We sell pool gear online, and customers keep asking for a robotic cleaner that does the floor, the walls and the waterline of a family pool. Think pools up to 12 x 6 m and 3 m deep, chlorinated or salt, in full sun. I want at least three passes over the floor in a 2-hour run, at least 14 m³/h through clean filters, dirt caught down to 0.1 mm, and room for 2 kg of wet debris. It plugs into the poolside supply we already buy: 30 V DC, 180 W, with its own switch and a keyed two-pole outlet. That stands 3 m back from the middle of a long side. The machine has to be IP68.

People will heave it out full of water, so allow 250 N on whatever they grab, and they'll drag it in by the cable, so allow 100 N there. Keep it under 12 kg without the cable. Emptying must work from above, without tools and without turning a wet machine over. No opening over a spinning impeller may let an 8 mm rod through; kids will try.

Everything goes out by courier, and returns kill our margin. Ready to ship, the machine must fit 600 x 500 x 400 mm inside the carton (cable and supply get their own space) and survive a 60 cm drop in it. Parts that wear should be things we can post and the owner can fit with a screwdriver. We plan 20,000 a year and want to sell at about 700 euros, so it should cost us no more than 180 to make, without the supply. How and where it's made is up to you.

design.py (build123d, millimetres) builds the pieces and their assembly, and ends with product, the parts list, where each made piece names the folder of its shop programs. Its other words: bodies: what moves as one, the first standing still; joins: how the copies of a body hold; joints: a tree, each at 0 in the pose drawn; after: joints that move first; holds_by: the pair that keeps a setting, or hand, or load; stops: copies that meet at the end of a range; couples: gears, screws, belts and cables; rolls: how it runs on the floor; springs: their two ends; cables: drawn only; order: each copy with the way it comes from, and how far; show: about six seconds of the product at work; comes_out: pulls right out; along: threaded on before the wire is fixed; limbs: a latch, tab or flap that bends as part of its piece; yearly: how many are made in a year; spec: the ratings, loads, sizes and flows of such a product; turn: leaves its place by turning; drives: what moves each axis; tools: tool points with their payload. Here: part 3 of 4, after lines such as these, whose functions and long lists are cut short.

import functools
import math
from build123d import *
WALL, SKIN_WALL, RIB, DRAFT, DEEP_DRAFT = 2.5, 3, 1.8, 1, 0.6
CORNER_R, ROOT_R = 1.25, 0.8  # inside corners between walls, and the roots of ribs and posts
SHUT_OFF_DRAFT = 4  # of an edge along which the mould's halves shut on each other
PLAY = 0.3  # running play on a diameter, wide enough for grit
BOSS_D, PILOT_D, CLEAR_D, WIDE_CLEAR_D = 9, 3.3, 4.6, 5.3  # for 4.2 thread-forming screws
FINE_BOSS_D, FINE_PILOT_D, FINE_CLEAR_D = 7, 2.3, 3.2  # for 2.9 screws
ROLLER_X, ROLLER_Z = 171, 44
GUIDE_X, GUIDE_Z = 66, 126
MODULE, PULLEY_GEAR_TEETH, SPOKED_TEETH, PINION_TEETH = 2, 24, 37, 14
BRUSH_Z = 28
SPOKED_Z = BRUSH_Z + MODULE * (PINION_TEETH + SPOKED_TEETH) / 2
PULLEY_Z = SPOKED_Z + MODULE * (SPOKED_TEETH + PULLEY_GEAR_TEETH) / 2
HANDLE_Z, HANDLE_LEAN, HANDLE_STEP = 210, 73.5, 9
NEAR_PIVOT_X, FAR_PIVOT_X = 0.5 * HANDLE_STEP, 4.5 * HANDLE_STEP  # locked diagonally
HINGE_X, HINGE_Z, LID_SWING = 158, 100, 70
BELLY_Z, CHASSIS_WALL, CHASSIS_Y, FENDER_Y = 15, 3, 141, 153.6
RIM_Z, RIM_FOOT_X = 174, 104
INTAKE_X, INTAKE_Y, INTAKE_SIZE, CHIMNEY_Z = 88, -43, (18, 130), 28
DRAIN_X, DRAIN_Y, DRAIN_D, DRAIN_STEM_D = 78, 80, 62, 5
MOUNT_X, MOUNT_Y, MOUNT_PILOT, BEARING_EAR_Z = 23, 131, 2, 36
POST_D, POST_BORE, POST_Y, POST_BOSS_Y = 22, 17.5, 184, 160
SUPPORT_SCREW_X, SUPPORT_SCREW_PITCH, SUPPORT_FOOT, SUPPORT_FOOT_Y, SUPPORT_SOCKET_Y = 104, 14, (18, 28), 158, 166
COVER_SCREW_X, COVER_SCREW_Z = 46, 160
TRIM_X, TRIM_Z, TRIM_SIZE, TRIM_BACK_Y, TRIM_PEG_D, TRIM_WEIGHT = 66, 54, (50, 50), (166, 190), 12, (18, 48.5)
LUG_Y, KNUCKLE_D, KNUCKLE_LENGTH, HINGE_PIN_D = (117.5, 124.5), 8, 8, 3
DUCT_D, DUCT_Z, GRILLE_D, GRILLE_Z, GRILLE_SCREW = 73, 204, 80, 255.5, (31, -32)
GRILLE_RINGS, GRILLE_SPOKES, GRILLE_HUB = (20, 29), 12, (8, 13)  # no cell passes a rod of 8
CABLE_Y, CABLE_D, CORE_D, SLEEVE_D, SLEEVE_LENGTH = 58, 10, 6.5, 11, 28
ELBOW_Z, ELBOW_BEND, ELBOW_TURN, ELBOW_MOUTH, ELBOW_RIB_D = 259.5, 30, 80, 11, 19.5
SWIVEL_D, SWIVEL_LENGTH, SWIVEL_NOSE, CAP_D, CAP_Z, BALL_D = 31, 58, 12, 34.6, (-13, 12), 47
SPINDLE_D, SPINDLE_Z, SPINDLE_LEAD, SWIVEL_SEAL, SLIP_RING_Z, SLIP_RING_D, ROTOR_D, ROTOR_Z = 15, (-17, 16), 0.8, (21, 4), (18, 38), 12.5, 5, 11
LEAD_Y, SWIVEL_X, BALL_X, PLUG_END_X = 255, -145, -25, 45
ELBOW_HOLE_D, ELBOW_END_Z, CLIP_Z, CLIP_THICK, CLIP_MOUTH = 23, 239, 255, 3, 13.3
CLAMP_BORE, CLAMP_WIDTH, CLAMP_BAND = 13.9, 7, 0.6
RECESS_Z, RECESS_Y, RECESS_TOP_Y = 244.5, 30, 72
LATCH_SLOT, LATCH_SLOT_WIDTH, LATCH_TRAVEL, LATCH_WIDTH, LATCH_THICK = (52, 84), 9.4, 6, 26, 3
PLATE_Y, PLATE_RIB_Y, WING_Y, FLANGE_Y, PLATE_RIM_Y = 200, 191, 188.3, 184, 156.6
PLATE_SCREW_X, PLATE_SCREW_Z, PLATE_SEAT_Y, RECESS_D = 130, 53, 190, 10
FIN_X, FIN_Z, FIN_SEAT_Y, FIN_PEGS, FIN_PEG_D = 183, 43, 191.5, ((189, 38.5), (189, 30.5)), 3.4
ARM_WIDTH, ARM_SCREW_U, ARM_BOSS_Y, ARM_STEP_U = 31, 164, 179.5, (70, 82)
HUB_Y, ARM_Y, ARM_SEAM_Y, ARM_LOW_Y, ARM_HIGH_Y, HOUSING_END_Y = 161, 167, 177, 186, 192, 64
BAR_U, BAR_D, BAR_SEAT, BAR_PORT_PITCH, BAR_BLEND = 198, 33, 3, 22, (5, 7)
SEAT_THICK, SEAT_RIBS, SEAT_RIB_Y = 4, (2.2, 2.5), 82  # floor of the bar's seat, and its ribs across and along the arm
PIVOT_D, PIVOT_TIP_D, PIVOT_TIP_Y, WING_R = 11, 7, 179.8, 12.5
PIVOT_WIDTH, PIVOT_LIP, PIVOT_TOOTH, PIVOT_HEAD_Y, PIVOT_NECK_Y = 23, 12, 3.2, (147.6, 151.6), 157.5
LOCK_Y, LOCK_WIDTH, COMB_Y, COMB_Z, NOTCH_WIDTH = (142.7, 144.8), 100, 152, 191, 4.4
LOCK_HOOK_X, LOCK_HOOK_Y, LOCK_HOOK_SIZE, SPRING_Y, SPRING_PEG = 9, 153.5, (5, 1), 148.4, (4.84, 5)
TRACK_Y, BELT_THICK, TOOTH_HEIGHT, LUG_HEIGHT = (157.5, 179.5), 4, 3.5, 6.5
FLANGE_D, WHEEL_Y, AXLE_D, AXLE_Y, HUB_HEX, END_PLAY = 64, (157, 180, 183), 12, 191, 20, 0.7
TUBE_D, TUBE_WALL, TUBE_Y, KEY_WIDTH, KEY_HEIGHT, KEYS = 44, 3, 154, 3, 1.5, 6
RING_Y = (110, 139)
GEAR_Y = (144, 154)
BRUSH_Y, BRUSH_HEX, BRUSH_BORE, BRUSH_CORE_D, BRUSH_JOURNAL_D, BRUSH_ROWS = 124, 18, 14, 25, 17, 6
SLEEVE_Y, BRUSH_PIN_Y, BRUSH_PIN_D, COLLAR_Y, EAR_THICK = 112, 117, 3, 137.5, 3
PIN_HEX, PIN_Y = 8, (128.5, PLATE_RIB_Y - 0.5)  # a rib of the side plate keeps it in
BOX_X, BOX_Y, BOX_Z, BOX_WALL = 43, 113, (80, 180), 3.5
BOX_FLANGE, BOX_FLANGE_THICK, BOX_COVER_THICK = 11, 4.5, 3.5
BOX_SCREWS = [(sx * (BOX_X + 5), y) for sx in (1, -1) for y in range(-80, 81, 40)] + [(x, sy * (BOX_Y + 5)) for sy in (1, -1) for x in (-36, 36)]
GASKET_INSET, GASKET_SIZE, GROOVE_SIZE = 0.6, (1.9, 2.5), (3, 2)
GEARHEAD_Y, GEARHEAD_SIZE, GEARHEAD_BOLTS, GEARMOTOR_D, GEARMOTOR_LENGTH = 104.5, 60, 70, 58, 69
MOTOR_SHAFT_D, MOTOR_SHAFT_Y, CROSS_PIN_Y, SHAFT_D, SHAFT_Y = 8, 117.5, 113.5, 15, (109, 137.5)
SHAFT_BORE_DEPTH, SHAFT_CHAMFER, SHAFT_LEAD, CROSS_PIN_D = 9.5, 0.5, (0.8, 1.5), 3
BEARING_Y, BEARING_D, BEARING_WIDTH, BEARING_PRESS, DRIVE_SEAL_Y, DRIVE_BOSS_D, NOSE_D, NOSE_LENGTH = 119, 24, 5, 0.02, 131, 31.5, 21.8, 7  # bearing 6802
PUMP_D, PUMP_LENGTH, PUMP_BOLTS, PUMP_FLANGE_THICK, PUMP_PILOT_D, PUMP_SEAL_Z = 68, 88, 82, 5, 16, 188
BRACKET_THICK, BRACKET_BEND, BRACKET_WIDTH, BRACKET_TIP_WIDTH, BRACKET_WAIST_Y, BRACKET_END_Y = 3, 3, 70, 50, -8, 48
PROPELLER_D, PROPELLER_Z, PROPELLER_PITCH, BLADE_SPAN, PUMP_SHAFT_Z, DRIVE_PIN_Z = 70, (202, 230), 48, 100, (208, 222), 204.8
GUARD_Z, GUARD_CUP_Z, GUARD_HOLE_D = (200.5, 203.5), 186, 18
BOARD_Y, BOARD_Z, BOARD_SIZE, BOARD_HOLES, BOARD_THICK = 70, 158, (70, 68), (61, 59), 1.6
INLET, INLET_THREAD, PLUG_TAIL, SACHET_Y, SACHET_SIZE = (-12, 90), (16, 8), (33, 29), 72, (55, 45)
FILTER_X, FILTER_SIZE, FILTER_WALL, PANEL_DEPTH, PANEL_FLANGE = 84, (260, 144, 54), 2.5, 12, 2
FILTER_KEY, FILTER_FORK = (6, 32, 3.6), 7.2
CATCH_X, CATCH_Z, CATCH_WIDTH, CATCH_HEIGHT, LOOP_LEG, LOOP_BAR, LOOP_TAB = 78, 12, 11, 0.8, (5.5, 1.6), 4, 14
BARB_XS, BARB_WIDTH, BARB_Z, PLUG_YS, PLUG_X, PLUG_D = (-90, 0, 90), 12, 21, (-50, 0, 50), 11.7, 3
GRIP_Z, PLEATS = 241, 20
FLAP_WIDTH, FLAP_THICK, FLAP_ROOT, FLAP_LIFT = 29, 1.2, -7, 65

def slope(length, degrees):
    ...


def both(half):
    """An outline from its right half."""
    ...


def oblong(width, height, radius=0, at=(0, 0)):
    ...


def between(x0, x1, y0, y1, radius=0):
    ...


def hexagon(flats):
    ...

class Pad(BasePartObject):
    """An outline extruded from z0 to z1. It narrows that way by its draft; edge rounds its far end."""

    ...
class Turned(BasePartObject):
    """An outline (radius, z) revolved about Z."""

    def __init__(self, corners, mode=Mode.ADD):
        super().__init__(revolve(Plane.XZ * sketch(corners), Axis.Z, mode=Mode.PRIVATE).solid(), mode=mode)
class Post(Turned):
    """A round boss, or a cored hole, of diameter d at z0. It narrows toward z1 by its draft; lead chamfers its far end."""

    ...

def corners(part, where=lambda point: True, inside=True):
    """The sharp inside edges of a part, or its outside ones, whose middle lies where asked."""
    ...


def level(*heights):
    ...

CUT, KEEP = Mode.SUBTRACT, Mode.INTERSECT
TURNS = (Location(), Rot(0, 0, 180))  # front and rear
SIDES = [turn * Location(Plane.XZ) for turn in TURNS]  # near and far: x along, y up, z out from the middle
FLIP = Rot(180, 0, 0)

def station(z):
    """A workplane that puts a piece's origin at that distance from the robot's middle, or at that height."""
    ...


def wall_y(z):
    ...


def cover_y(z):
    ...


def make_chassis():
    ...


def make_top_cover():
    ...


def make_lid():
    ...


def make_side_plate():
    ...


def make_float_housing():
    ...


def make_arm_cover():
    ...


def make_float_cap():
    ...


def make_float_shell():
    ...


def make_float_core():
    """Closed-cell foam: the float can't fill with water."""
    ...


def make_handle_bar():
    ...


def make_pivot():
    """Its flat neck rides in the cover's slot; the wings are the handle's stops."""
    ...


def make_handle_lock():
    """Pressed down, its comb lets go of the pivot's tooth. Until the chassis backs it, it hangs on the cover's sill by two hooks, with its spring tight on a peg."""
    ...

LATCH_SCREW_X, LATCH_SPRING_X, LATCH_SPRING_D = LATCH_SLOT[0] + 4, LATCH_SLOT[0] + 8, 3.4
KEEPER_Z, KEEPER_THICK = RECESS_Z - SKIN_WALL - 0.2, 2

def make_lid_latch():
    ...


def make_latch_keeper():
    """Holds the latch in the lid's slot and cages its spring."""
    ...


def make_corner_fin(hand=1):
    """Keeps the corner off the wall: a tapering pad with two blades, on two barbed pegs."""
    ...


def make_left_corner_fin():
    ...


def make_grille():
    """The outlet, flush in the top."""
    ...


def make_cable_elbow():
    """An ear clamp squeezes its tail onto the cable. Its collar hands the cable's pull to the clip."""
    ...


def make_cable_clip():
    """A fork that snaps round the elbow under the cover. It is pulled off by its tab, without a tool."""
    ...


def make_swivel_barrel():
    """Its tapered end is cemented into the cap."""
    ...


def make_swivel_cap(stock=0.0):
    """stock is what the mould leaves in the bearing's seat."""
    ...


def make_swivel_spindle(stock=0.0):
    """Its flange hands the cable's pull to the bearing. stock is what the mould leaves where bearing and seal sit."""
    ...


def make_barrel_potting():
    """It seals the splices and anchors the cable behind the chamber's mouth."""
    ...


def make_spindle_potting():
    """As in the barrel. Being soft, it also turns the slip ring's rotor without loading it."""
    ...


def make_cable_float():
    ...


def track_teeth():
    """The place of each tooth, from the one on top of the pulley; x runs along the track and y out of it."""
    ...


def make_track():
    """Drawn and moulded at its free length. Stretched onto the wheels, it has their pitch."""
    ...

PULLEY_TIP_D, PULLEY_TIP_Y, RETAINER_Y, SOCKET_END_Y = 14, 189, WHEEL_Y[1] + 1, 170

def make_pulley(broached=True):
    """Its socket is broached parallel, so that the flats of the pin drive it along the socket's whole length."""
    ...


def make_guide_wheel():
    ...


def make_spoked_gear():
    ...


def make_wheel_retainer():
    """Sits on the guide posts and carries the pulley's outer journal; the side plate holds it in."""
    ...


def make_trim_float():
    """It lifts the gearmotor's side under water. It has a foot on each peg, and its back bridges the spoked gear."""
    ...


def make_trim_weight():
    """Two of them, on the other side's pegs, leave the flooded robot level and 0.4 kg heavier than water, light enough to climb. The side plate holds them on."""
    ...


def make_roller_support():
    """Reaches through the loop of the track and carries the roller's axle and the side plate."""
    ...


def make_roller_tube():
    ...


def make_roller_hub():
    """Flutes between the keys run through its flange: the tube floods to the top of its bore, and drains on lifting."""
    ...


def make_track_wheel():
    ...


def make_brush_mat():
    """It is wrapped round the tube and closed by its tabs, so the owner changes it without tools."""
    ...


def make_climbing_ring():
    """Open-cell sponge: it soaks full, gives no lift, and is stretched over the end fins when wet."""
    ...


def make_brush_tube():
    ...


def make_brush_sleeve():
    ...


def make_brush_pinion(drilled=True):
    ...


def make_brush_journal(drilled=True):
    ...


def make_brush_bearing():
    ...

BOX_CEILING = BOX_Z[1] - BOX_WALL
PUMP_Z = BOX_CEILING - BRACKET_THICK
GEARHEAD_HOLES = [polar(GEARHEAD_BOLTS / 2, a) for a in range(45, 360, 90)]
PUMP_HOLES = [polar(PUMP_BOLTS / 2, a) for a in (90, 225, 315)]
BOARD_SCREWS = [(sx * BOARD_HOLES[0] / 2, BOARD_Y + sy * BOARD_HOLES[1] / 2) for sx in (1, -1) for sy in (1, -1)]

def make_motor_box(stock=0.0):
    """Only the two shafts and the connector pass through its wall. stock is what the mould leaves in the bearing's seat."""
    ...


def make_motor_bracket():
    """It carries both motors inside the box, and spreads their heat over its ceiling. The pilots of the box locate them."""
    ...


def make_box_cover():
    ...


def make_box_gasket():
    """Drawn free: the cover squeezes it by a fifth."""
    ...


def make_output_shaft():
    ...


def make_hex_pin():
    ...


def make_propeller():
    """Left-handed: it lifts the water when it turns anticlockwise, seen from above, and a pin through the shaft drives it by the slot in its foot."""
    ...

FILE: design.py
def make_propeller_guard():
    """It keeps a rod of 8 from the propeller when a lid is open. Its cups are pressed onto the pump's bosses, and the duct's foot keeps it down."""
    high, deep, boss = (z - GUARD_Z[0] for z in (GUARD_Z[1], GUARD_CUP_Z, BOX_CEILING + 16))
    start, end = GUARD_HOLE_D / 2 + 0.8, DUCT_D / 2 + 1.5
    cups = [Rot(0, 0, math.degrees(math.atan2(y, x))) * Pos(PUMP_BOLTS / 2, 0) for x, y in PUMP_HOLES]
    with BuildPart() as guard:
        with BuildSketch():
            for outer, inner in ((DUCT_D + 5, DUCT_D + 1), *((2 * r + RIB, 2 * r - RIB) for r in reversed(GRILLE_RINGS)), (GUARD_HOLE_D + 2 * RIB, GUARD_HOLE_D)):
                Circle(outer / 2)
                Circle(inner / 2, mode=CUT)
            with PolarLocations((start + end) / 2, GRILLE_SPOKES):
                Rectangle(end - start, RIB)
            with Locations(*cups):
                Rectangle(BOSS_D + 5.4, BOSS_D + 5.4)
        extrude(amount=high)
        with Locations(*cups):
            Pad(oblong(BOSS_D + 5.4, BOSS_D + 5.4), 0, deep, DEEP_DRAFT)
            Post(BOSS_D + 0.8, deep, boss, mode=CUT)
            Pad(oblong(BOSS_D, BOSS_D), high, boss + WALL, DEEP_DRAFT, mode=CUT)
    return guard.part


# Filters and valves

CARRIER = oblong(*FILTER_SIZE[:2], 8)
FILTER_FLOOR = FILTER_WALL - FILTER_SIZE[1] / 2
INTAKE_OFFSET = INTAKE_X - FILTER_X
CARRIER_EDGE = FILTER_SIZE[2] / 2 - PANEL_FLANGE
LOOP_FOOT = FILTER_SIZE[1] / 2 + 0.2


def carrier_room():
    with BuildPart() as room:
        for end in (1, -1):
            Pad(CARRIER, end * CARRIER_EDGE, 0, DEEP_DRAFT, FILTER_WALL - slope(CARRIER_EDGE, DEEP_DRAFT))
    return room.part


def carrier_ports(reach):
    """In the bottom: the intake, the flap's holes, and windows for the panels' tongues."""
    inner = -FILTER_FLOOR - 1
    with BuildPart() as ports:
        with Locations(Rot(90, 0, 0)):
            for x in BARB_XS:
                with GridLocations(0, 2 * BARB_Z - 3.8, 1, 2):
                    Pad(oblong(BARB_WIDTH + 1, 4, 0, (x, 0)), inner, inner + reach, 0)
            Pad(oblong(*INTAKE_SIZE[::-1], 3, (INTAKE_Y, INTAKE_OFFSET)), inner, inner + reach, 0)
            with Locations(*((INTAKE_Y + y, -PLUG_X) for y in PLUG_YS)):
                Post(PLUG_D, inner, inner + reach, 0)
    return ports.part


def make_filter_carrier():
    """x runs across the robot, y is up, and the panels go in along z. The shut lid holds it down on its chimney by the grip."""
    width, height, _ = FILTER_SIZE
    edge, top = height / 2, GRIP_Z - CHIMNEY_Z - height / 2
    grip = both([(120, edge - 1), (120, edge + 6, 3), (58, edge + 9, 8), (50, top, 8), (12, top), (10, top - 3, 1)])
    with BuildPart() as carrier:
        for end in (1, -1):
            Pad(CARRIER, 0, end * CARRIER_EDGE, DEEP_DRAFT)
        add(carrier_room(), mode=CUT)
        for end in (1, -1):
            Pad(grip, 0, end * 1.8)
            Pad(between(-42, 42, edge + 9, top - 13, 8), end * 1.8, 0, mode=CUT)
        fillet(corners(carrier.part, level(1.8, -1.8)), CORNER_R)  # root of the grip
        for end in (1, -1):
            Pad(between(width / 2 - 1, width / 2 + FILTER_KEY[0], 8 - edge, FILTER_KEY[1] - edge, 1), 0, end * FILTER_KEY[2] / 2)  # it goes in one way round only
            with Locations((CATCH_X, 0), (-CATCH_X, 0)), Locations(Plane.YZ):  # catches for the panels' loops
                catch = [(edge - 1, CATCH_Z + 0.1), (LOOP_FOOT + CATCH_HEIGHT, CATCH_Z + 0.1), (LOOP_FOOT + CATCH_HEIGHT, CATCH_Z + 2), (edge - 1, CATCH_Z + 9)]
                Pad([(y, end * z) for y, z in catch], -CATCH_WIDTH / 2, CATCH_WIDTH / 2, 0)
        add(carrier_ports(4), mode=CUT)
    return carrier.part


PANEL_INSET, PANEL_WALL, PANEL_GRID, PANEL_RIB = FILTER_WALL + 0.05, 2.2, 2, (2.6, 8.5)
CLOTH_SIZE = [size - 2 * (PANEL_INSET + PANEL_WALL) for size in FILTER_SIZE[:2]]


def panel_slots():
    """The mould reaches through these to the tongues, and to the bars and tabs of the loops."""
    face, half = FILTER_SIZE[2] / 2, CATCH_WIDTH / 2 + 0.5
    with BuildPart() as slots:
        for x in BARB_XS:
            notch = between(x - BARB_WIDTH / 2 - 0.5, x + BARB_WIDTH / 2 + 0.5, -FILTER_SIZE[1] / 2 - 1, PANEL_INSET + 0.1 - FILTER_SIZE[1] / 2)
            Pad(notch, BARB_Z, face, -SHUT_OFF_DRAFT)
        for x in (CATCH_X, -CATCH_X):
            Pad(between(x - half, x + half, LOOP_FOOT - 0.3, LOOP_FOOT + LOOP_TAB + 1), CATCH_Z, face, -SHUT_OFF_DRAFT)
    return slots.part


def make_panel_frame():
    """Its flange laps over the carrier's edge. Three tongues hook in at the bottom; two fingers pull the tabs of the loops on top, and it tilts out."""
    face, half, tip = FILTER_SIZE[2] / 2, CATCH_WIDTH / 2 + 0.5 + LOOP_LEG[0], CATCH_Z - LOOP_BAR
    with BuildPart(station(CARRIER_EDGE)) as frame:
        Pad(CARRIER, CARRIER_EDGE, face, inset=PLAY)
        Pad(CARRIER, CARRIER_EDGE, face - PANEL_DEPTH, inset=PANEL_INSET)
        Pad(CARRIER, face - PANEL_DEPTH, face - PANEL_GRID, DEEP_DRAFT, PANEL_INSET + PANEL_WALL, mode=CUT)
        with GridLocations(0, CLOTH_SIZE[1] / 2 - 0.5, 1, 2):
            Pad(oblong(CLOTH_SIZE[0] - 4, CLOTH_SIZE[1] / 2 - 3.5, 3), face - PANEL_GRID, face, 0, mode=CUT)
        with GridLocations(3 * CLOTH_SIZE[0] / PLEATS, 0, 6, 1):  # a rib in every third pleat bears the pressure of a clogged cloth
            Pad(oblong(PANEL_RIB[0], CLOTH_SIZE[1] + 1), face - PANEL_GRID, face, 0)
            Pad(oblong(PANEL_RIB[0], CLOTH_SIZE[1] + 1), face - PANEL_GRID, face - PANEL_RIB[1])
        edge = FILTER_SIZE[1] / 2 - PANEL_INSET
        for x in BARB_XS:
            with Locations(Pos(x, 0) * TURNS[1] * Location(Plane.YZ)):
                Pad([(edge - 1, BARB_Z), (edge + 1, BARB_Z), (edge + 1, BARB_Z - 0.6), (edge - 0.2, BARB_Z - 3.4), (edge - 1, BARB_Z - 3.4)], -BARB_WIDTH / 2, BARB_WIDTH / 2, 0)
        for x in (CATCH_X, -CATCH_X):
            Pad(between(x - half, x + half, edge, LOOP_FOOT + LOOP_LEG[1] + 0.2), CARRIER_EDGE, face)
            Pad(between(x - half, x + half, LOOP_FOOT - 0.15, LOOP_FOOT + LOOP_LEG[1] + 0.15), CARRIER_EDGE, tip, DEEP_DRAFT)
            Pad(between(x - CATCH_WIDTH / 2, x + CATCH_WIDTH / 2, LOOP_FOOT + 0.2, LOOP_FOOT + LOOP_TAB, 1), tip + WALL, tip)
        add(panel_slots(), mode=CUT)
    return frame.part


def make_filter_media():
    width, height = CLOTH_SIZE
    low, high, folds = FILTER_SIZE[2] / 2 - PANEL_DEPTH + 0.3, FILTER_SIZE[2] / 2 - PANEL_GRID, 2 * PLEATS
    zigzag = [(width * (k / folds - 0.5), high if k % 2 == 0 else low + 1.5) for k in range(folds + 1)]
    with BuildPart(station(CARRIER_EDGE)) as media:
        with Locations(Plane.XZ):
            Pad([*zigzag, *((x, z - 1.5) for x, z in reversed(zigzag))], -height, height, 0)
        Pad(CARRIER, low - 0.3, high + 1, DEEP_DRAFT, PANEL_INSET + PANEL_WALL + 0.02, mode=KEEP)
    return media.part


def pull_through_plug(d, grip):
    Turned([(0, 0), (d / 2, 0), (d / 2, grip), (d / 2 + 0.7, grip), (d / 2 + 0.7, grip + 0.5), (d / 2 - 0.6, grip + 2.8), (0, grip + 2.8)])


def make_intake_flap():
    with BuildPart() as flap:
        Pad(oblong(INTAKE_SIZE[1] + 8, FLAP_WIDTH, 2), 0, -FLAP_THICK, 0)
        with Locations(*((y, -PLUG_X) for y in PLUG_YS)):
            pull_through_plug(PLUG_D, FILTER_WALL)
    return flap.part


def make_drain_valve():
    with BuildPart() as valve:
        Post(DRAIN_D, 0, -1.5, lead=0.6)
        pull_through_plug(DRAIN_STEM_D, CHASSIS_WALL)
    return valve.part


# Bought parts

def make_screw(d, length, head, high, point):
    """A pan head with a cross recess; the shank points down."""
    with BuildPart() as screw:
        Turned([(0, -length), (d * (0.1 if point > d / 2 else 0.38), -length), (d / 2, point - length), (d / 2, 0), (head / 2, 0), (head / 2, high, high / 2), (0, high)])
        with Locations(Location(Plane.XZ), Location(Plane.YZ)):
            Pad(both([(d * 0.15, high * 0.35), (d * 0.55, high + 0.1)]), -d * 0.11, d * 0.11, 0, mode=CUT)
    return screw.part


def make_countersunk_screw(d, length, head, socket):
    """The top of its head is at z = 0."""
    with BuildPart() as screw:
        Turned([(0, -length), (0.38 * d, -length), (d / 2, 0.5 - length), (d / 2, (d - head) / 2), (head / 2, 0), (0, 0)])
        Pad(hexagon(socket), 0, -0.45 * d, 0, mode=CUT)
    return screw.part


def make_tapping_screw(d, length):
    return make_screw(d, length, round(1.9 * d, 1), round(0.83 * d, 1), 0.8 * d)


def make_ring(bore, outside, height):
    with BuildPart() as ring:
        Turned(between(bore / 2, outside / 2, 0, height))
    return ring.part


def make_dowel(d, length):
    with BuildPart() as dowel:
        Turned([(0, 0), (0.4 * d, 0), (d / 2, 0.1 * d), (d / 2, length - 0.1 * d), (0.4 * d, length), (0, length)])
    return dowel.part


def make_ear_clamp():
    r = CLAMP_BORE / 2
    with BuildPart() as clamp:
        Post(CLAMP_BORE + 2 * CLAMP_BAND, 0, CLAMP_WIDTH, 0)
        Pad(between(-r - 3.2, -r + 1, -3, 3, 1), 0, CLAMP_WIDTH, 0)
        Pad(between(-r - 3.2 + CLAMP_BAND, -r - CLAMP_BAND, CLAMP_BAND - 3, 3 - CLAMP_BAND, 0.5), 0, CLAMP_WIDTH, 0, mode=CUT)
        Post(CLAMP_BORE, 0, CLAMP_WIDTH, 0, mode=CUT)
    return clamp.part


def make_lip_seal(bore, outside, width):
    r, rim = bore / 2, outside / 2
    with BuildPart() as seal:
        Turned([(r, 0), (rim, 0), (rim, width), (rim - 1.5, width), (rim - 1.5, 1.8), (r + 2, 1.8), (r + 2, width - 1), (r + 0.6, width - 1), (r - 0.35, width - 2.2), (r + 0.7, 2), (r, 0.8)])
    return seal.part


def make_light_seal(bore, outside, width):
    """One thin lip without a spring; it opens toward -z."""
    r, rim = bore / 2, outside / 2
    with BuildPart() as seal:
        Turned([(r + 0.8, width), (rim, width), (rim, 0), (rim - 1, 0), (rim - 1, width - 1), (r + 1.3, width - 1), (r + 0.6, 0.6), (r - 0.2, 1)])
    return seal.part


def make_gearmotor():
    """Its flange is at z = 0."""
    with BuildPart() as case:
        Pad(oblong(GEARHEAD_SIZE, GEARHEAD_SIZE, 5), 0, -10, 0)
        Post(GEARMOTOR_D + 1, -10, -26, 0)
        Post(GEARMOTOR_D, -26, -GEARMOTOR_LENGTH, 0, lead=3)
        Post(NOSE_D, 0, NOSE_LENGTH, 0, lead=0.5)
        Post(SHAFT_D + 1.5, 4, NOSE_LENGTH, 0, mode=CUT)
        Post(MOTOR_SHAFT_D + 0.06, -20, 4, 0, mode=CUT)
        with Locations(*GEARHEAD_HOLES):
            Post(4, 0, -10, 0, mode=CUT)
    return case.part


def make_gearmotor_output():
    with BuildPart() as output:
        Post(MOTOR_SHAFT_D - 0.02, -19.9, MOTOR_SHAFT_Y - GEARHEAD_Y, 0, lead=0.5)
        with Locations(Pos(0, 0, CROSS_PIN_Y - GEARHEAD_Y) * Location(Plane.YZ)):
            Post(CROSS_PIN_D, -5, 5, 0, mode=CUT)
    return output.part


def make_pump_motor():
    """Its mounting face, with three lugs, is at z = 0; the brush holders stand out of its end cap."""
    with BuildPart() as case:
        Post(PUMP_D, 0, 4 - PUMP_LENGTH, 0, lead=2)
        Post(22, 4 - PUMP_LENGTH, -PUMP_LENGTH, 0, lead=1)
        Pad(oblong(PUMP_D + 6, 11, 1), 12 - PUMP_LENGTH, 1 - PUMP_LENGTH, 0)
        with Locations(*(Rot(0, 0, math.degrees(math.atan2(y, x))) for x, y in PUMP_HOLES)):
            Pad(between(0, PUMP_BOLTS / 2 + 5.5, -5.5, 5.5, 5.4), 0, -PUMP_FLANGE_THICK, 0)
        Post(PUMP_PILOT_D, 0, BRACKET_THICK + 1.8, 0, lead=0.4)
        Post(MOTOR_SHAFT_D + 0.06, -70, BRACKET_THICK + 2, 0, mode=CUT)
        with Locations(*PUMP_HOLES):
            Post(CLEAR_D, 0, -PUMP_FLANGE_THICK, 0, mode=CUT)
    return case.part


def make_pump_rotor():
    step, tip = (z - PUMP_Z for z in PUMP_SHAFT_Z)
    with BuildPart() as rotor:
        Post(MOTOR_SHAFT_D, -69.9, step, 0, lead=0.5)
        Post(6, step, tip, 0, lead=0.4)
        with Locations(Pos(0, 0, DRIVE_PIN_Z - PUMP_Z) * Location(Plane.YZ)):
            Post(CROSS_PIN_D - 0.02, -5, 5, 0, mode=CUT)
        Post(3, tip, tip - 11, 0, mode=CUT)
    return rotor.part


def make_inlet():
    """M12 panel connector; its flange is at z = 0."""
    with BuildPart() as inlet:
        Post(INLET_THREAD[0], 0, -INLET_THREAD[1], 0, lead=0.6)
        Pad(hexagon(20), 0, 3.5, 0)
        Post(12, 3.5, 13.5, 0, lead=0.5)
    return inlet.part


def make_inlet_nut():
    with BuildPart() as nut:
        Pad(hexagon(19), 0, 2.8, 0)
        Post(INLET_THREAD[0], 0, 2.8, 0, mode=CUT)
    return nut.part


def make_cable_plug():
    """Angled M12 connector, moulded onto the cable."""
    length, height = PLUG_TAIL
    with BuildPart() as plug:
        Post(15, 5, 18, 0)
        Post(14, 18, height + 8, 0, lead=2)
        with Locations(Pos(0, 0, height) * Location(Plane.YZ)):
            Turned([(0, 0), (6.5, 0), (6.5, 20), (4.5, length), (0, length)])
        Post(12, 5, 13.5, 0, mode=CUT)
    return plug.part


BOARD_PLUGS = {"supply": (-18, -25), "drive": (0, -25), "pump": (18, -25)}
POLE_PITCH = 3.96  # JST VH
POLES = {"supply": 2, "drive": 4, "pump": 3}  # only the two outer poles are wired, so a plug on the wrong socket closes no circuit


def make_board():
    with BuildPart() as board:
        Pad(oblong(*BOARD_SIZE, 3), 0, BOARD_THICK, 0)
        with GridLocations(*BOARD_HOLES, 2, 2):
            Post(FINE_CLEAR_D, 0, BOARD_THICK, 0, mode=CUT)
        for name, place in BOARD_PLUGS.items():
            with Locations(place), GridLocations(POLE_PITCH, 0, POLES[name], 1):
                Post(1.7, 0, BOARD_THICK, 0, mode=CUT)
    return board.part


def outer_pole(name):
    return (POLES[name] - 1) * POLE_PITCH / 2


def make_socket(name="supply"):
    half = outer_pole(name) + 1.95
    with BuildPart() as socket:
        Pad(between(-half, half, -4.8, 2), 0, 3.2, 0)
        Pad(between(1.2 - half, half - 1.2, 2, 3.7), 0, 9.4, 0)
        with GridLocations(POLE_PITCH, 0, POLES[name], 1):
            Pad(oblong(1.14, 1.14), -3.4, 10.9, 0)
    return socket.part


def make_plug(name="supply"):
    half = outer_pole(name) + 1.95
    with BuildPart() as plug:
        Pad(between(-half, half, -4.8, 1.9), 3.2, 16.5, 0)
        Pad(between(-2, 2, 1.9, 5.4), 11, 13, 0)
        Pad(between(-2, 2, 3.8, 5.4), 6, 16.5, 0)
        with GridLocations(POLE_PITCH, 0, POLES[name], 1):
            Pad(oblong(1.12, 1.12), 3.2, 11.5, 0, mode=CUT)
    return plug.part


def make_desiccant():
    with BuildPart() as sachet:
        Pad(oblong(*SACHET_SIZE, 4), 0, 8, 0, -0.6, edge=2.5)
    return sachet.part


def make_slip_ring():
    with BuildPart() as stator:
        Post(SLIP_RING_D, *SLIP_RING_Z, 0)
        Post(ROTOR_D + 0.06, SLIP_RING_Z[0], SLIP_RING_Z[1] - 4, 0, mode=CUT)
    return stator.part


def make_slip_ring_rotor():
    with BuildPart() as rotor:
        Post(ROTOR_D, ROTOR_Z, SLIP_RING_Z[1] - 4.1, 0)
    return rotor.part


def make_supply_plug():
    with BuildPart() as plug:
        Turned([(0, 0), (7, 0), (10, 22), (10, 34), (14, 34), (14, 50), (9, 50), (9, 56), (7.5, 56), (7.5, 44), (0, 44)])
        with GridLocations(7, 0, 2, 1):
            Post(2.4, 44, 54, 0)
    return plug.part


# Springs: (wire, outside, active coils, free length, fitted length)

LATCH_SPRING = (0.4, LATCH_SPRING_D, 28, 32, LATCH_SLOT[1] - LATCH_SPRING_X)
LOCK_SPRING = (0.6, 6, 9, 24, COMB_Z - RIM_Z)


def make_latch_spring():
    return make_ring(LATCH_SPRING[1] - 2 * LATCH_SPRING[0], LATCH_SPRING[1], LATCH_SPRING[4])


def make_lock_spring():
    return make_ring(LOCK_SPRING[1] - 2 * LOCK_SPRING[0], LOCK_SPRING[1], LOCK_SPRING[4])


# Places

def meshing(phase, above, below):
    """The turn of a gear that meshes with the one above it."""
    return 90 - ((phase + 90) * above / 360 + 0.5) * 360 / below


def at(place, x=0, y=0, z=0):
    return [round(v, 2) for v in (place * Pos(x, y, z)).position]


def way(place, x=0, y=0, z=1):
    return [round(v, 4) for v in (place * Pos(x, y, z)).position - place.position]


NEAR, FAR = SIDES
SPOKED_TURN = meshing(90, PULLEY_GEAR_TEETH, SPOKED_TEETH)
NOSE_TOOTH = max((place.position for place in track_teeth()), key=lambda point: point.X)
ROLLERS = [turn * Pos(ROLLER_X, 0, ROLLER_Z) * Rot(0, -math.degrees(math.atan2(NOSE_TOOTH.Y - ROLLER_Z, NOSE_TOOTH.X - ROLLER_X)), 0) for turn in TURNS]
ROLLER_ENDS = [roller * side for roller in ROLLERS for side in SIDES]
PULLEYS = [side * Pos(0, PULLEY_Z) * Rot(0, 0, 90) for side in SIDES]

DRIVE, GEARHEAD, SPOKED = PULLEYS[0], NEAR * Pos(0, PULLEY_Z), NEAR * Pos(0, SPOKED_Z)
GUIDES = [side * Pos(sx * GUIDE_X, GUIDE_Z) for side in SIDES for sx in (1, -1)]
SUPPORTS = [side * Pos(0, ROLLER_Z) * turn * Pos(ROLLER_X, 0) for side in SIDES for turn in TURNS]
BRUSH = Pos(0, 0, BRUSH_Z) * Rot(0, -meshing(SPOKED_TURN, SPOKED_TEETH, PINION_TEETH), 0)
MOUNTS = [(sx * MOUNT_X, sy * MOUNT_Y) for sx in (1, -1) for sy in (1, -1)]
SKEW = math.degrees(math.atan((FAR_PIVOT_X - NEAR_PIVOT_X) / (2 * sum(PIVOT_HEAD_Y) / 2)))
HANDLE_AXIS = Pos((NEAR_PIVOT_X + FAR_PIVOT_X) / 2, 0, HANDLE_Z) * Rot(0, 0, -SKEW)
PIVOTS = [HANDLE_AXIS * side for side in SIDES]
ARMS = [HANDLE_AXIS * Rot(0, -HANDLE_LEAN, 0) * side for side in SIDES]
LOCK_SPRINGS = [turn * Pos(0, -SPRING_Y, RIM_Z) for turn in TURNS]
LATCH_SPRINGS = [turn * Pos(LATCH_SPRING_X, 0, RECESS_Z - SKIN_WALL / 2) * Rot(0, 90, 0) for turn in TURNS]
FILTERS = [turn * Pos(FILTER_X, 0, CHIMNEY_Z + FILTER_SIZE[1] / 2) * Location(Plane.YZ) for turn in TURNS]
PANELS = [carrier * Rot(0, turn, 0) * Pos(0, 0, CARRIER_EDGE) for carrier in FILTERS for turn in (0, 180)]
FLAPS = [carrier * Pos(INTAKE_Y, FILTER_FLOOR) * Rot(90, 0, 0) for carrier in FILTERS]
BOARD = Pos(0, BOARD_Y, BOARD_Z) * Rot(0, 180, 0)  # its parts hang down
SOCKETS = {name: BOARD * Pos(x, y, BOARD_THICK) for name, (x, y) in BOARD_PLUGS.items()}
ELBOW = Pos(0, CABLE_Y, ELBOW_Z)
SWIVEL = Pos(SWIVEL_X, LEAD_Y, CAP_D / 2 + 0.3) * Rot(0, 90, 0)
BALL = Pos(BALL_X, LEAD_Y, BALL_D / 2) * Rot(0, 90, 0)
SUPPLY_PLUG = Pos(PLUG_END_X, LEAD_Y, 14) * Rot(0, 90, 0)

if __name__ == "__main__":
    lid, side_plate, corner_fin, left_corner_fin = make_lid(), make_side_plate(), make_corner_fin(), make_left_corner_fin()
    lid_latch, latch_keeper, latch_spring = make_lid_latch(), make_latch_keeper(), make_latch_spring()
    float_housing, arm_cover, float_shell, float_core, float_cap = make_float_housing(), make_arm_cover(), make_float_shell(), make_float_core(), make_float_cap()
    pivot, handle_lock, lock_spring = make_pivot(), make_handle_lock(), make_lock_spring()
    track, pulley, guide_wheel, wheel_retainer = make_track(), make_pulley(), make_guide_wheel(), make_wheel_retainer()
    trim_weight = make_trim_weight()
    roller_support, roller_tube, roller_hub, track_wheel = make_roller_support(), make_roller_tube(), make_roller_hub(), make_track_wheel()
    brush_mat, climbing_ring, brush_sleeve, brush_bearing = make_brush_mat(), make_climbing_ring(), make_brush_sleeve(), make_brush_bearing()
    filter_carrier, panel_frame, filter_media = make_filter_carrier(), make_panel_frame(), make_filter_media()
    intake_flap, drain_valve = make_intake_flap(), make_drain_valve()
    long_screw, screw = make_tapping_screw(4.2, 16), make_tapping_screw(4.2, 13)
    long_small_screw, small_screw, fine_screw = make_tapping_screw(3.5, 16), make_tapping_screw(3.5, 13), make_tapping_screw(2.9, 9.5)
    gearhead_screw, pump_screw = make_countersunk_screw(4, 12, 8.96, 2.5), make_tapping_screw(4.2, 19)
    hinge_pin, brush_pin = make_dowel(HINGE_PIN_D, 24), make_dowel(BRUSH_PIN_D, BRUSH_HEX)
    washer, cross_pin = make_ring(4.3, 9, 0.8), make_dowel(CROSS_PIN_D, 14)
    inner_ring, outer_ring = make_ring(SHAFT_D, 17.9, BEARING_WIDTH), make_ring(18, BEARING_D, BEARING_WIDTH)
    assembly = Compound(children=[
        Location() * make_chassis(),  # Chassis-1
        Location() * make_top_cover(),  # Top cover-1
        *[side * Pos(sx * COVER_SCREW_X, COVER_SCREW_Z, cover_y(COVER_SCREW_Z - 3)) * screw for side in SIDES for sx in (1, -1)],  # Cover screw
        Pos(0, 0, GRILLE_Z) * make_grille(),  # Grille-1
        *[turn * Pos(*GRILLE_SCREW, GRILLE_Z + WALL) * small_screw for turn in TURNS],  # Grille screw
        *[turn * Pos(DRAIN_X, DRAIN_Y, BELLY_Z) * drain_valve for turn in TURNS],  # Drain valve
        *[side * Pos(0, 0, WING_Y) * side_plate for side in SIDES],  # Side plate
        *[guide * Pos(0, 0, POST_BOSS_Y + WALL) * long_screw for guide in GUIDES],  # Plate screw
        *[side * Pos(sx * PLATE_SCREW_X, PLATE_SCREW_Z, PLATE_SEAT_Y + WALL) * long_screw for side in SIDES for sx in (1, -1)],  # Plate screw
        *[turn * Pos(FIN_X, -FIN_SEAT_Y, FIN_Z) * corner_fin for turn in TURNS],  # Right corner fin
        *[turn * Pos(-FIN_X, -FIN_SEAT_Y, FIN_Z) * left_corner_fin for turn in TURNS],  # Left corner fin

        *[turn * Pos(HINGE_X, 0, HINGE_Z) * lid for turn in TURNS],  # Lid
        *[turn * Pos(HINGE_X, 0, HINGE_Z) * side * Pos(0, 0, sum(LUG_Y) / 2 - 12) * hinge_pin for turn in TURNS for side in SIDES],  # Hinge pin
        *[turn * Pos(LATCH_SCREW_X, 0, RECESS_Z) * lid_latch for turn in TURNS],  # Lid latch
        *[turn * Pos(LATCH_SCREW_X, 0, KEEPER_Z) * latch_keeper for turn in TURNS],  # Latch keeper
        *[turn * Pos(LATCH_SCREW_X, 0, KEEPER_Z - KEEPER_THICK) * FLIP * fine_screw for turn in TURNS],  # Latch screw
        *[place * latch_spring for place in LATCH_SPRINGS],  # Latch spring

        *[place * Pos(0, 0, PIVOT_HEAD_Y[1]) * pivot for place in PIVOTS],  # Pivot
        *[place * Pos(0, 0, PIVOT_TIP_Y) * washer for place in PIVOTS],  # Pivot washer
        *[place * Pos(0, 0, PIVOT_TIP_Y + 0.8) * screw for place in PIVOTS],  # Pivot screw
        *[side * Pos(0, HANDLE_Z, LOCK_Y[0]) * handle_lock for side in SIDES],  # Handle lock
        *[place * lock_spring for place in LOCK_SPRINGS],  # Lock spring
        *[arm * Pos(0, 0, ARM_SEAM_Y) * float_housing for arm in ARMS],  # Float housing
        *[arm * Pos(0, 0, ARM_SEAM_Y) * arm_cover for arm in ARMS],  # Arm cover
        *[arm * Pos(0, 0, ARM_SEAM_Y) * float_shell for arm in ARMS],  # Float shell
        *[arm * Pos(0, 0, ARM_SEAM_Y) * float_core for arm in ARMS],  # Float core
        *[arm * Pos(0, 0, ARM_SEAM_Y) * float_cap for arm in ARMS],  # Float cap
        *[arm * Pos(0, ARM_SCREW_U, ARM_BOSS_Y + WALL) * screw for arm in ARMS],  # Arm screw
        ARMS[0] * Pos(0, BAR_U) * make_handle_bar(),  # Handle bar-1
        *[arm * Pos(sx * BAR_PORT_PITCH / 2, BAR_U, HOUSING_END_Y + BAR_SEAT + SEAT_THICK) * long_small_screw for arm in ARMS for sx in (1, -1)],  # Bar screw

        *[side * Pos(0, 0, TRACK_Y[0]) * track for side in SIDES],  # Track
        *[place * Pos(0, 0, GEAR_Y[1]) * pulley for place in PULLEYS],  # Pulley
        *[guide * Pos(0, 0, sum(TRACK_Y) / 2) * guide_wheel for guide in GUIDES],  # Guide wheel
        *[side * Pos(0, 0, RETAINER_Y) * wheel_retainer for side in SIDES],  # Wheel retainer
        NEAR * Pos(0, TRIM_Z, TRIM_BACK_Y[0]) * make_trim_float(),  # Trim float-1
        *[FAR * Pos(sx * TRIM_X, TRIM_Z, wall_y(TRIM_Z + TRIM_WEIGHT[0] / 2)) * trim_weight for sx in (1, -1)],  # Trim weight
        *[place * Pos(0, 0, FLANGE_Y) * roller_support for place in SUPPORTS],  # Roller support
        *[place * Pos(SUPPORT_SCREW_X - ROLLER_X, sz * SUPPORT_SCREW_PITCH / 2, SUPPORT_FOOT_Y + WALL) * long_screw for place in SUPPORTS for sz in (1, -1)],  # Support screw
        *[roller * NEAR * roller_tube for roller in ROLLERS],  # Roller tube
        *[roller * NEAR * brush_mat for roller in ROLLERS],  # Brush mat
        *[end * Pos(0, 0, sum(RING_Y) / 2) * climbing_ring for end in ROLLER_ENDS],  # Climbing ring
        *[end * Pos(0, 0, TUBE_Y) * roller_hub for end in ROLLER_ENDS],  # Roller hub
        *[end * Pos(0, 0, WHEEL_Y[1]) * track_wheel for end in ROLLER_ENDS],  # Track wheel

        SPOKED * Rot(0, 0, SPOKED_TURN) * Pos(0, 0, GEAR_Y[0]) * make_spoked_gear(),  # Spoked gear-1
        SPOKED * Pos(0, 0, POST_BOSS_Y) * make_ring(4.3, 25, 1.5),  # Gear washer-1
        SPOKED * Pos(0, 0, POST_BOSS_Y + 1.5) * long_screw,  # Gear screw-1
        BRUSH * NEAR * make_brush_tube(),  # Brush tube-1
        *[BRUSH * side * brush_sleeve for side in SIDES],  # Brush sleeve
        BRUSH * NEAR * Pos(0, 0, GEAR_Y[1]) * make_brush_pinion(),  # Brush pinion-1
        BRUSH * FAR * Pos(0, 0, COLLAR_Y) * make_brush_journal(),  # Brush journal-1
        *[BRUSH * side * Pos(0, BRUSH_HEX / 2, BRUSH_PIN_Y) * Location(Plane.XZ) * brush_pin for side in SIDES],  # Brush pin
        *[side * Pos(0, BRUSH_Z, MOUNT_Y) * brush_bearing for side in SIDES],  # Brush bearing
        *[Pos(x, y, BEARING_EAR_Z - EAR_THICK) * FLIP * long_screw for x, y in MOUNTS],  # Bearing screw

        Pos(0, 0, BOX_Z[0]) * make_motor_box(),  # Motor box-1
        Pos(0, 0, BOX_Z[0]) * make_box_cover(),  # Box cover-1
        Pos(0, 0, BOX_Z[0] + GROOVE_SIZE[1]) * make_box_gasket(),  # Box gasket-1
        *[Pos(x, y, BOX_Z[0] - BOX_COVER_THICK) * FLIP * long_small_screw for x, y in BOX_SCREWS],  # Box screw
        *[Pos(x, y, BOX_Z[0] + BOX_FLANGE_THICK + 1) * long_screw for x, y in MOUNTS],  # Mount screw
        Pos(0, 0, BOX_CEILING) * make_motor_bracket(),  # Motor bracket-1
        GEARHEAD * Pos(0, 0, GEARHEAD_Y) * make_gearmotor(),  # Gearmotor-1
        DRIVE * Pos(0, 0, GEARHEAD_Y) * make_gearmotor_output(),  # Gearmotor output-1
        *[GEARHEAD * Pos(x, y, GEARHEAD_Y + BRACKET_THICK - 0.12) * gearhead_screw for x, y in GEARHEAD_HOLES],  # Gearhead screw
        DRIVE * Pos(0, 0, SHAFT_Y[0]) * make_output_shaft(),  # Output shaft-1
        DRIVE * Pos(-7, 0, CROSS_PIN_Y) * Rot(0, 90, 0) * cross_pin,  # Cross pin-1
        DRIVE * Pos(0, 0, PIN_Y[0]) * make_hex_pin(),  # Hex pin-1
        DRIVE * Pos(0, 0, BEARING_Y) * inner_ring,  # Bearing inner ring-1
        DRIVE * Pos(0, 0, BEARING_Y) * outer_ring,  # Bearing outer ring-1
        DRIVE * Pos(0, 0, DRIVE_SEAL_Y - 7) * make_lip_seal(SHAFT_D, 26, 7),  # Drive seal-1
        Pos(0, 0, PUMP_Z) * make_pump_motor(),  # Pump motor-1
        Pos(0, 0, PUMP_Z) * make_pump_rotor(),  # Pump rotor-1
        *[Pos(x, y, PUMP_Z - PUMP_FLANGE_THICK) * FLIP * pump_screw for x, y in PUMP_HOLES],  # Pump screw
        Pos(0, 0, PUMP_SEAL_Z - 7) * make_lip_seal(MOTOR_SHAFT_D, 19, 7),  # Pump seal-1
        Pos(-7, 0, DRIVE_PIN_Z) * Rot(0, 90, 0) * cross_pin,  # Cross pin-2
        Pos(0, 0, GUARD_Z[0]) * make_propeller_guard(),  # Propeller guard-1
        Pos(0, 0, PUMP_SHAFT_Z[0]) * make_propeller(),  # Propeller-1
        Pos(0, 0, PUMP_SHAFT_Z[1] + WALL) * make_screw(3, 10, 5.6, 2.4, 0.4),  # Propeller screw-1
        BOARD * make_board(),  # Board-1
        *[Pos(x, y, BOARD_Z - BOARD_THICK) * FLIP * fine_screw for x, y in BOARD_SCREWS],  # Board screw
        SOCKETS["supply"] * make_socket(),  # Socket-1
        SOCKETS["drive"] * make_socket("drive"),  # Drive socket-1
        SOCKETS["pump"] * make_socket("pump"),  # Pump socket-1
        SOCKETS["supply"] * make_plug(),  # Plug-1
        SOCKETS["drive"] * make_plug("drive"),  # Drive plug-1
        SOCKETS["pump"] * make_plug("pump"),  # Pump plug-1
        Pos(0, SACHET_Y, BOX_Z[0]) * make_desiccant(),  # Desiccant-1
        Pos(*INLET, BOX_Z[1]) * make_inlet(),  # Inlet-1
        Pos(*INLET, BOX_CEILING - 2.8) * make_inlet_nut(),  # Inlet nut-1

        *[place * filter_carrier for place in FILTERS],  # Filter carrier
        *[place * panel_frame for place in PANELS],  # Panel frame
        *[place * filter_media for place in PANELS],  # Filter media
        *[place * intake_flap for place in FLAPS],  # Intake flap

        ELBOW * make_cable_elbow(),  # Cable elbow-1
        Pos(0, CABLE_Y, ELBOW_END_Z + 1) * make_ear_clamp(),  # Cable clamp-1
        Pos(0, CABLE_Y, CLIP_Z) * make_cable_clip(),  # Cable clip-1
        Pos(*INLET, BOX_Z[1]) * make_cable_plug(),  # Cable plug-1
        SWIVEL * make_swivel_barrel(),  # Swivel barrel-1
        SWIVEL * make_swivel_cap(),  # Swivel cap-1
        SWIVEL * make_swivel_spindle(),  # Swivel spindle-1
        SWIVEL * Pos(0, 0, -BEARING_WIDTH) * inner_ring,  # Bearing inner ring-2
        SWIVEL * Pos(0, 0, -BEARING_WIDTH) * outer_ring,  # Bearing outer ring-2
        SWIVEL * Pos(0, 0, -BEARING_WIDTH - SWIVEL_SEAL[1]) * make_light_seal(SPINDLE_D, *SWIVEL_SEAL),  # Swivel seal-1
        SWIVEL * make_barrel_potting(),  # Barrel potting-1
        SWIVEL * make_spindle_potting(),  # Spindle potting-1
        SWIVEL * make_slip_ring(),  # Slip ring-1
        SWIVEL * make_slip_ring_rotor(),  # Slip ring rotor-1
        BALL * make_cable_float(),  # Cable float-1
        SUPPLY_PLUG * make_supply_plug(),  # Supply plug-1
    ])


# Product

BLUE, CABLE_BLUE, WHITE, BLACK, PALE = "#6585d8 plastic", "#33609f plastic", "white plastic", "black plastic", "#d9d9d2 plastic"
ACETAL, STAINLESS = "acetal (POM)", "stainless steel"
MADE = {
    ("PP-GF30", WHITE): ["Chassis"],
    ("ABS", WHITE): ["Panel frame"],
    ("ASA", BLUE): ["Top cover", "Side plate", "Float housing", "Arm cover", "Float shell", "Float cap", "Handle bar", "Grille"],
    ("ASA", WHITE): ["Lid", "Roller hub", "Swivel barrel", "Swivel cap", "Swivel spindle"],
    (ACETAL, WHITE): ["Pivot", "Handle lock", "Lid latch", "Latch keeper", "Pulley", "Guide wheel", "Track wheel", "Roller support", "Spoked gear", "Brush pinion", "Brush journal", "Cable clip"],
    ("HDPE", WHITE): ["Brush bearing"],
    ("PC", "clear"): ["Wheel retainer"],
    ("PP-GF30", "#8c9096 plastic"): ["Filter carrier"],
    ("PP-GF30", BLACK): ["Motor box", "Box cover", "Propeller", "Propeller guard"],
    ("PVC", WHITE): ["Roller tube", "Brush tube"],
    ("TPU", PALE): ["Track"],
    ("TPU", BLACK): ["Cable elbow"],
    ("TPE", "#3a3c42 plastic"): ["Brush mat", "Brush sleeve"],
    ("TPE", BLACK): ["Right corner fin", "Left corner fin"],
    ("rubber EPDM", "black rubber"): ["Box gasket", "Intake flap", "Drain valve"],
    ("foam", "#f4f2ec plastic"): ["Climbing ring"],  # open-cell PVA sponge
    ("foam", WHITE): ["Trim float", "Float core"],  # closed-cell PE
    ("foam", CABLE_BLUE): ["Cable float"],
    ("aluminium 5052-H32", "aluminium"): ["Motor bracket"],
    ("stainless steel 316", STAINLESS): ["Output shaft", "Hex pin", "Latch spring", "Lock spring", "Trim weight"],
    ("FR4", "green plastic"): ["Board"],
}
STANDARD = {
    "TAPPING 4.2x19": ["Pump screw"],
    "TAPPING 4.2x16": ["Plate screw", "Support screw", "Gear screw", "Bearing screw", "Mount screw"],
    "TAPPING 4.2x13": ["Cover screw", "Pivot screw", "Arm screw"],
    "TAPPING 3.5x16": ["Box screw", "Bar screw"],
    "TAPPING 3.5x13": ["Grille screw"],
    "TAPPING 2.9x9.5": ["Latch screw", "Board screw"],
    # The metric screws have a locking patch on their thread
    "ISO10642 M4x12": ["Gearhead screw"],
    "ISO7045 M3x10": ["Propeller screw"],
    "ISO7089 M4": ["Pivot washer"],
    "ISO2338 3x14": ["Cross pin"],
    "BEARING 6802": ["Bearing inner ring", "Bearing outer ring"],
}
GEARMOTOR = "DC gear motor 24 V 25 W, 50:1, 60 rpm, square flange 60"
PUMP_MOTOR = "DC motor 24 V 100 W, 2800 rpm, two ball bearings, class F, flange with three lugs"
RESIN = "polyurethane potting resin, 60 Shore A"
SLIP_RING = "capsule slip ring 12.5 x 20, 12 rings of 2 A, six to a pole"


def thread(male, d, pitch, z0, z1, x=0, y=0):
    return {"male": male, "d": d, "pitch": pitch, "from": [x, y, z0], "to": [x, y, z1]}


def tapped(holes, *sizes):
    return [thread(False, *sizes, x, y) for x, y in holes]


def copies(name, *numbers):
    return [f"{name}-{n}" for n in numbers]


def every(name, count):
    return copies(name, *range(1, count + 1))


def put(names, origin, travel):
    return {"put": [names] if isinstance(names, str) else names, "from": origin, "travel": travel}


def hinge(name, x, z, **more):
    return {"name": name, "type": "hinge", "on": "frame", "moves": name, "at": [x, 0, z], "axis": [0, 1, 0], **more}


def lead(d, finish, *points):
    return {"d": d, "finish": finish, "through": [["frame", *point] for point in points]}


UP, DOWN, FORE, AFT = [0, 0, 1], [0, 0, -1], [1, 0, 0], [-1, 0, 0]
OUT = [way(side) for side in SIDES]
ENDS, HANDS = ("front", "rear"), ("near", "far")
SOCKET_COPIES, PLUG_COPIES = ["Socket-1", "Drive socket-1", "Pump socket-1"], ["Plug-1", "Drive plug-1", "Pump plug-1"]
GUIDE_NAMES = ("near front guide", "near rear guide", "far rear guide", "far front guide")


def motor_unit_steps():
    return [
        {"put": ["Motor box-1"]},
        put(["Bearing outer ring-1", "Bearing inner ring-1"], OUT[0], 20), put("Pump seal-1", UP, 15),
        {"group": "drive motor", "steps": [{"put": ["Gearmotor-1", "Gearmotor output-1"]}, put("Motor bracket-1", OUT[0], 150), put(every("Gearhead screw", 4), OUT[0], 35),
                                           put("Output shaft-1", OUT[0], 15), put("Cross pin-1", UP, 45)]},
        # A sleeve through the seal's empty seat backs the inner ring while the shaft goes in; the seal follows over the shaft's lead-in
        {"put": ["@drive motor"], "path": [[0, 32, 0], [0, 0, -110]]}, put("Drive seal-1", OUT[0], 15),
        put(["Pump motor-1", "Pump rotor-1"], DOWN, 150), put(every("Pump screw", len(PUMP_HOLES)), DOWN, 110), put("Cross pin-2", FORE, 60),
        put("Inlet-1", UP, 15), put("Inlet nut-1", DOWN, 110),
        {"group": "board", "steps": [{"put": ["Board-1"]}, put(SOCKET_COPIES, DOWN, 10)]},
        put("@board", DOWN, 90), put(every("Board screw", 4), DOWN, 90), put(PLUG_COPIES, DOWN, 80),
        {"group": "box cover", "steps": [{"put": ["Box cover-1"]}, put("Desiccant-1", UP, 15)]},
        put("Box gasket-1", DOWN, 10), put("@box cover", DOWN, 20), put(every("Box screw", len(BOX_SCREWS)), DOWN, 30),
    ]


def brush_steps():
    return [
        {"put": ["Brush tube-1"]},
        *(step for k, stub in enumerate(("Brush pinion-1", "Brush journal-1")) for step in (
            put(f"Brush sleeve-{k + 1}", OUT[k], 130),
            {"group": f"{HANDS[k]} brush end", "steps": [{"put": [stub]}, put(f"Brush bearing-{k + 1}", OUT[1 - k], 40)]},
            put(f"@{HANDS[k]} brush end", OUT[k], 30), put(f"Brush pin-{k + 1}", way(BRUSH), 40))),
    ]


def cover_steps():
    steps = [{"put": ["Top cover-1"]}]
    for k in (0, 1):
        steps += [{"put": [f"Pivot-{k + 1}"], "path": [way(PIVOTS[k], z=-40), [0, 0, -150]]},
                  {"put": [f"Handle lock-{k + 1}"], "path": [[0, 0, -4.75], way(SIDES[k], z=-16), [0, 0, -170]]}, put(f"Lock spring-{k + 1}", DOWN, 120)]
    return steps


def roller_steps(k):
    steps = [{"put": [f"Roller tube-{k + 1}"]}, {"put": [f"Brush mat-{k + 1}"], "in_place": "wound"}]
    for n in (2 * k, 2 * k + 1):
        steps += [put(f"{name}-{n + 1}", way(ROLLER_ENDS[n]), 50) for name in ("Climbing ring", "Roller hub", "Track wheel")]
    return steps


def side_steps(k):
    pair, out = (2 * k + 1, 2 * k + 2), OUT[k]
    return [
        put(f"Pulley-{k + 1}", out, 60), put(copies("Guide wheel", *pair), out, 60), {"put": [f"Track-{k + 1}"], "in_place": "wound"},  # endless, stretched over the flanges
        put(copies("Roller support", *pair), out, 50), put(copies("Support screw", *range(4 * k + 1, 4 * k + 5)), out, 60),
        put(("Trim float-1", every("Trim weight", 2))[k], out, 60), put(f"Wheel retainer-{k + 1}", out, 20),
        {"group": f"{HANDS[k]} plate", "steps": [{"put": [f"Side plate-{k + 1}"]}, put([f"Right corner fin-{k + 1}", f"Left corner fin-{k + 1}"], out, 20)]},
        put(f"@{HANDS[k]} plate", out, 50), put(copies("Plate screw", *pair, *(n + 4 for n in pair)), out, 60),
    ]


def end_steps(k):
    n, end = k + 1, ENDS[k]
    panels = [step for p in (2 * k, 2 * k + 1) for step in (
        {"group": f"panel {p + 1}", "steps": [{"put": [f"Panel frame-{p + 1}"]}, put(f"Filter media-{p + 1}", way(PANELS[p], z=-1), 15)]},
        put(f"@panel {p + 1}", way(PANELS[p]), 20))]
    return [
        {"group": f"{end} filter", "steps": [{"put": [f"Filter carrier-{n}"]}, {"put": [f"Intake flap-{n}"], "path": [[0, 0, 15], [50, 0, 0]]}, *panels]},
        put(f"@{end} filter", UP, 250),
        {"group": f"{end} lid", "steps": [{"put": [f"Lid-{n}"]}, put(f"Lid latch-{n}", UP, 30), {"put": [f"Latch spring-{n}"], "path": [[0, 0, -20], way(TURNS[k], -70, 0, 0)]},
                                          {"put": [f"Latch keeper-{n}"], "path": [[0, 0, -20], way(TURNS[k], -70, 0, 0)]}, put(f"Latch screw-{n}", DOWN, 170)]},
        {"put": [f"@{end} lid"], "path": [way(TURNS[k], 12, 0, 0), way(TURNS[k], 120, 0, 70)]},
        *(put(f"Hinge pin-{2 * k + s + 1}", way(TURNS[k] * SIDES[s]), 100) for s in (0, 1)),
    ]


def arm_steps(k):
    n, out = k + 1, way(ARMS[k])
    return [
        put(copies("Bar screw", 2 * k + 1, 2 * k + 2), out, 130),
        {"group": f"{HANDS[k]} float", "steps": [{"put": [f"Float shell-{n}"]}, put(f"Float core-{n}", out, 110), put(f"Float cap-{n}", out, 20)]},
        put(f"@{HANDS[k]} float", out, 120), put(f"Arm cover-{n}", out, 30), put(f"Pivot washer-{n}", out, 20), put([f"Pivot screw-{n}", f"Arm screw-{n}"], out, 30),
    ]


def swivel_steps():
    return [
        {"put": ["Swivel spindle-1"]}, put(["Bearing outer ring-2", "Bearing inner ring-2"], AFT, 25), put(["Slip ring-1", "Slip ring rotor-1"], FORE, 20),
        {"put": ["Spindle potting-1"], "in_place": "poured"},
        {"group": "swivel cap", "steps": [{"put": ["Swivel cap-1"]}, put("Swivel seal-1", FORE, 25)]}, put("@swivel cap", AFT, 35),
        put("Swivel barrel-1", FORE, 45), {"put": ["Barrel potting-1"], "in_place": "poured"},
    ]


def wires(name, *ways):
    """The red and the black lead from a plug of the board."""
    return [lead(2, colour, (at(SOCKETS[name], sx * outer_pole(name), -1.5, 16.5), DOWN), *points) for sx, colour, points in zip((1, -1), ("red plastic", "black plastic"), ways)]


product = {
    "name": "Dolphin robotic pool cleaner",
    "yearly": 20000,
    "pieces": {
        **{name: {"folder": name.lower().replace(" ", "_"), "material": material, "finish": finish} for (material, finish), names in MADE.items() for name in names},
        **{name: {"bought": size, "finish": STAINLESS, "material": "stainless steel 316"} for size, names in STANDARD.items() for name in names},
        "Hinge pin": {"bought": "centre-knurled hinge pin 3 x 24, A4", "finish": STAINLESS, "material": "stainless steel 316", "grams": 1.3},
        "Brush pin": {"bought": "knurled pin 3 x 18, A4", "finish": STAINLESS, "material": "stainless steel 316", "grams": 1},
        "Gear washer": {"bought": "fender washer M4, 4.3 x 25 x 1.5, A4", "finish": STAINLESS, "material": "stainless steel 316", "grams": 5.7},
        "Cable clamp": {"bought": "stepless ear clamp 15.3 x 7, A4", "finish": STAINLESS, "material": "stainless steel 316", "grams": 2},
        "Gearmotor": {"bought": GEARMOTOR, "finish": "zinc steel", "material": "steel", "grams": 970, "threads": tapped(GEARHEAD_HOLES, 4, 0.7, 0, -10)},
        "Gearmotor output": {"bought": GEARMOTOR, "finish": "steel", "material": "steel", "grams": 12},
        "Pump motor": {"bought": PUMP_MOTOR, "finish": "zinc steel", "material": "steel", "grams": 1510},
        "Pump rotor": {"bought": PUMP_MOTOR, "finish": STAINLESS, "material": "stainless steel 316", "grams": 43,
                       "threads": tapped([(0, 0)], 3, 0.5, PUMP_SHAFT_Z[1] - PUMP_Z, PUMP_SHAFT_Z[1] - PUMP_Z - 11)},
        "Drive seal": {"bought": "double-lip shaft seal 15 x 26 x 7, NBR, stainless spring", "finish": "black rubber", "material": "rubber NBR", "grams": 4},
        "Pump seal": {"bought": "double-lip shaft seal 8 x 19 x 7, NBR, stainless spring", "finish": "black rubber", "material": "rubber NBR", "grams": 3},
        "Swivel seal": {"bought": "low-friction shaft seal 15 x 21 x 4, NBR, one lip without spring", "finish": "black rubber", "material": "rubber NBR", "grams": 1.2},
        **{name: {"bought": RESIN, "finish": "black rubber", "material": "TPU", "grams": 2.4} for name in ("Barrel potting", "Spindle potting")},
        "Inlet": {"bought": "M12 T-coded panel connector, 12 A 63 V, IP68, M16 x 1.5 with O-ring", "finish": STAINLESS, "material": "stainless steel 316", "grams": 18,
                  "threads": [thread(True, INLET_THREAD[0], 1.5, 0, -INLET_THREAD[1]), thread(True, 12, 1, 3.5, 13.5)]},
        "Inlet nut": {"bought": "flat lock nut M16 x 1.5", "finish": "brass", "material": "brass", "grams": 3, "threads": [thread(False, INLET_THREAD[0], 1.5, 0, 2.8)]},
        "Cable plug": {"bought": "M12 T-coded angled cable plug, 12 A 63 V, IP68", "finish": BLACK, "material": "PBT", "grams": 16, "threads": [thread(False, 12, 1, 5, 13.5)]},
        "Socket": {"bought": "JST B2P-VH header, 2 poles, 10 A", "finish": WHITE, "material": "PA6", "grams": 0.6},
        "Drive socket": {"bought": "JST B4P-VH header, 4 poles, 10 A", "finish": WHITE, "material": "PA6", "grams": 1.2},
        "Pump socket": {"bought": "JST B3P-VH header, 3 poles, 10 A", "finish": WHITE, "material": "PA6", "grams": 0.9},
        "Plug": {"bought": "JST VHR-2N plug, 2 poles, 10 A", "finish": WHITE, "material": "PA6", "grams": 0.9},
        "Drive plug": {"bought": "JST VHR-4N plug, 4 poles, 10 A", "finish": WHITE, "material": "PA6", "grams": 1.5},
        "Pump plug": {"bought": "JST VHR-3N plug, 3 poles, 10 A", "finish": WHITE, "material": "PA6", "grams": 1.2},
        "Desiccant": {"bought": "silica gel sachet 10 g", "finish": WHITE, "material": "fabric", "grams": 11},
        "Filter media": {"bought": "pleated polyester filter cloth, 50 micron", "finish": WHITE, "material": "fabric", "grams": 25},
        "Slip ring": {"bought": SLIP_RING, "finish": BLACK, "material": "PC", "grams": 6},
        "Slip ring rotor": {"bought": SLIP_RING, "finish": BLACK, "material": "PC", "grams": 3},
        "Supply plug": {"bought": "sealed cable plug, 2 poles, 30 V 10 A, keyed", "finish": BLACK, "material": "PA6", "grams": 22},
    },
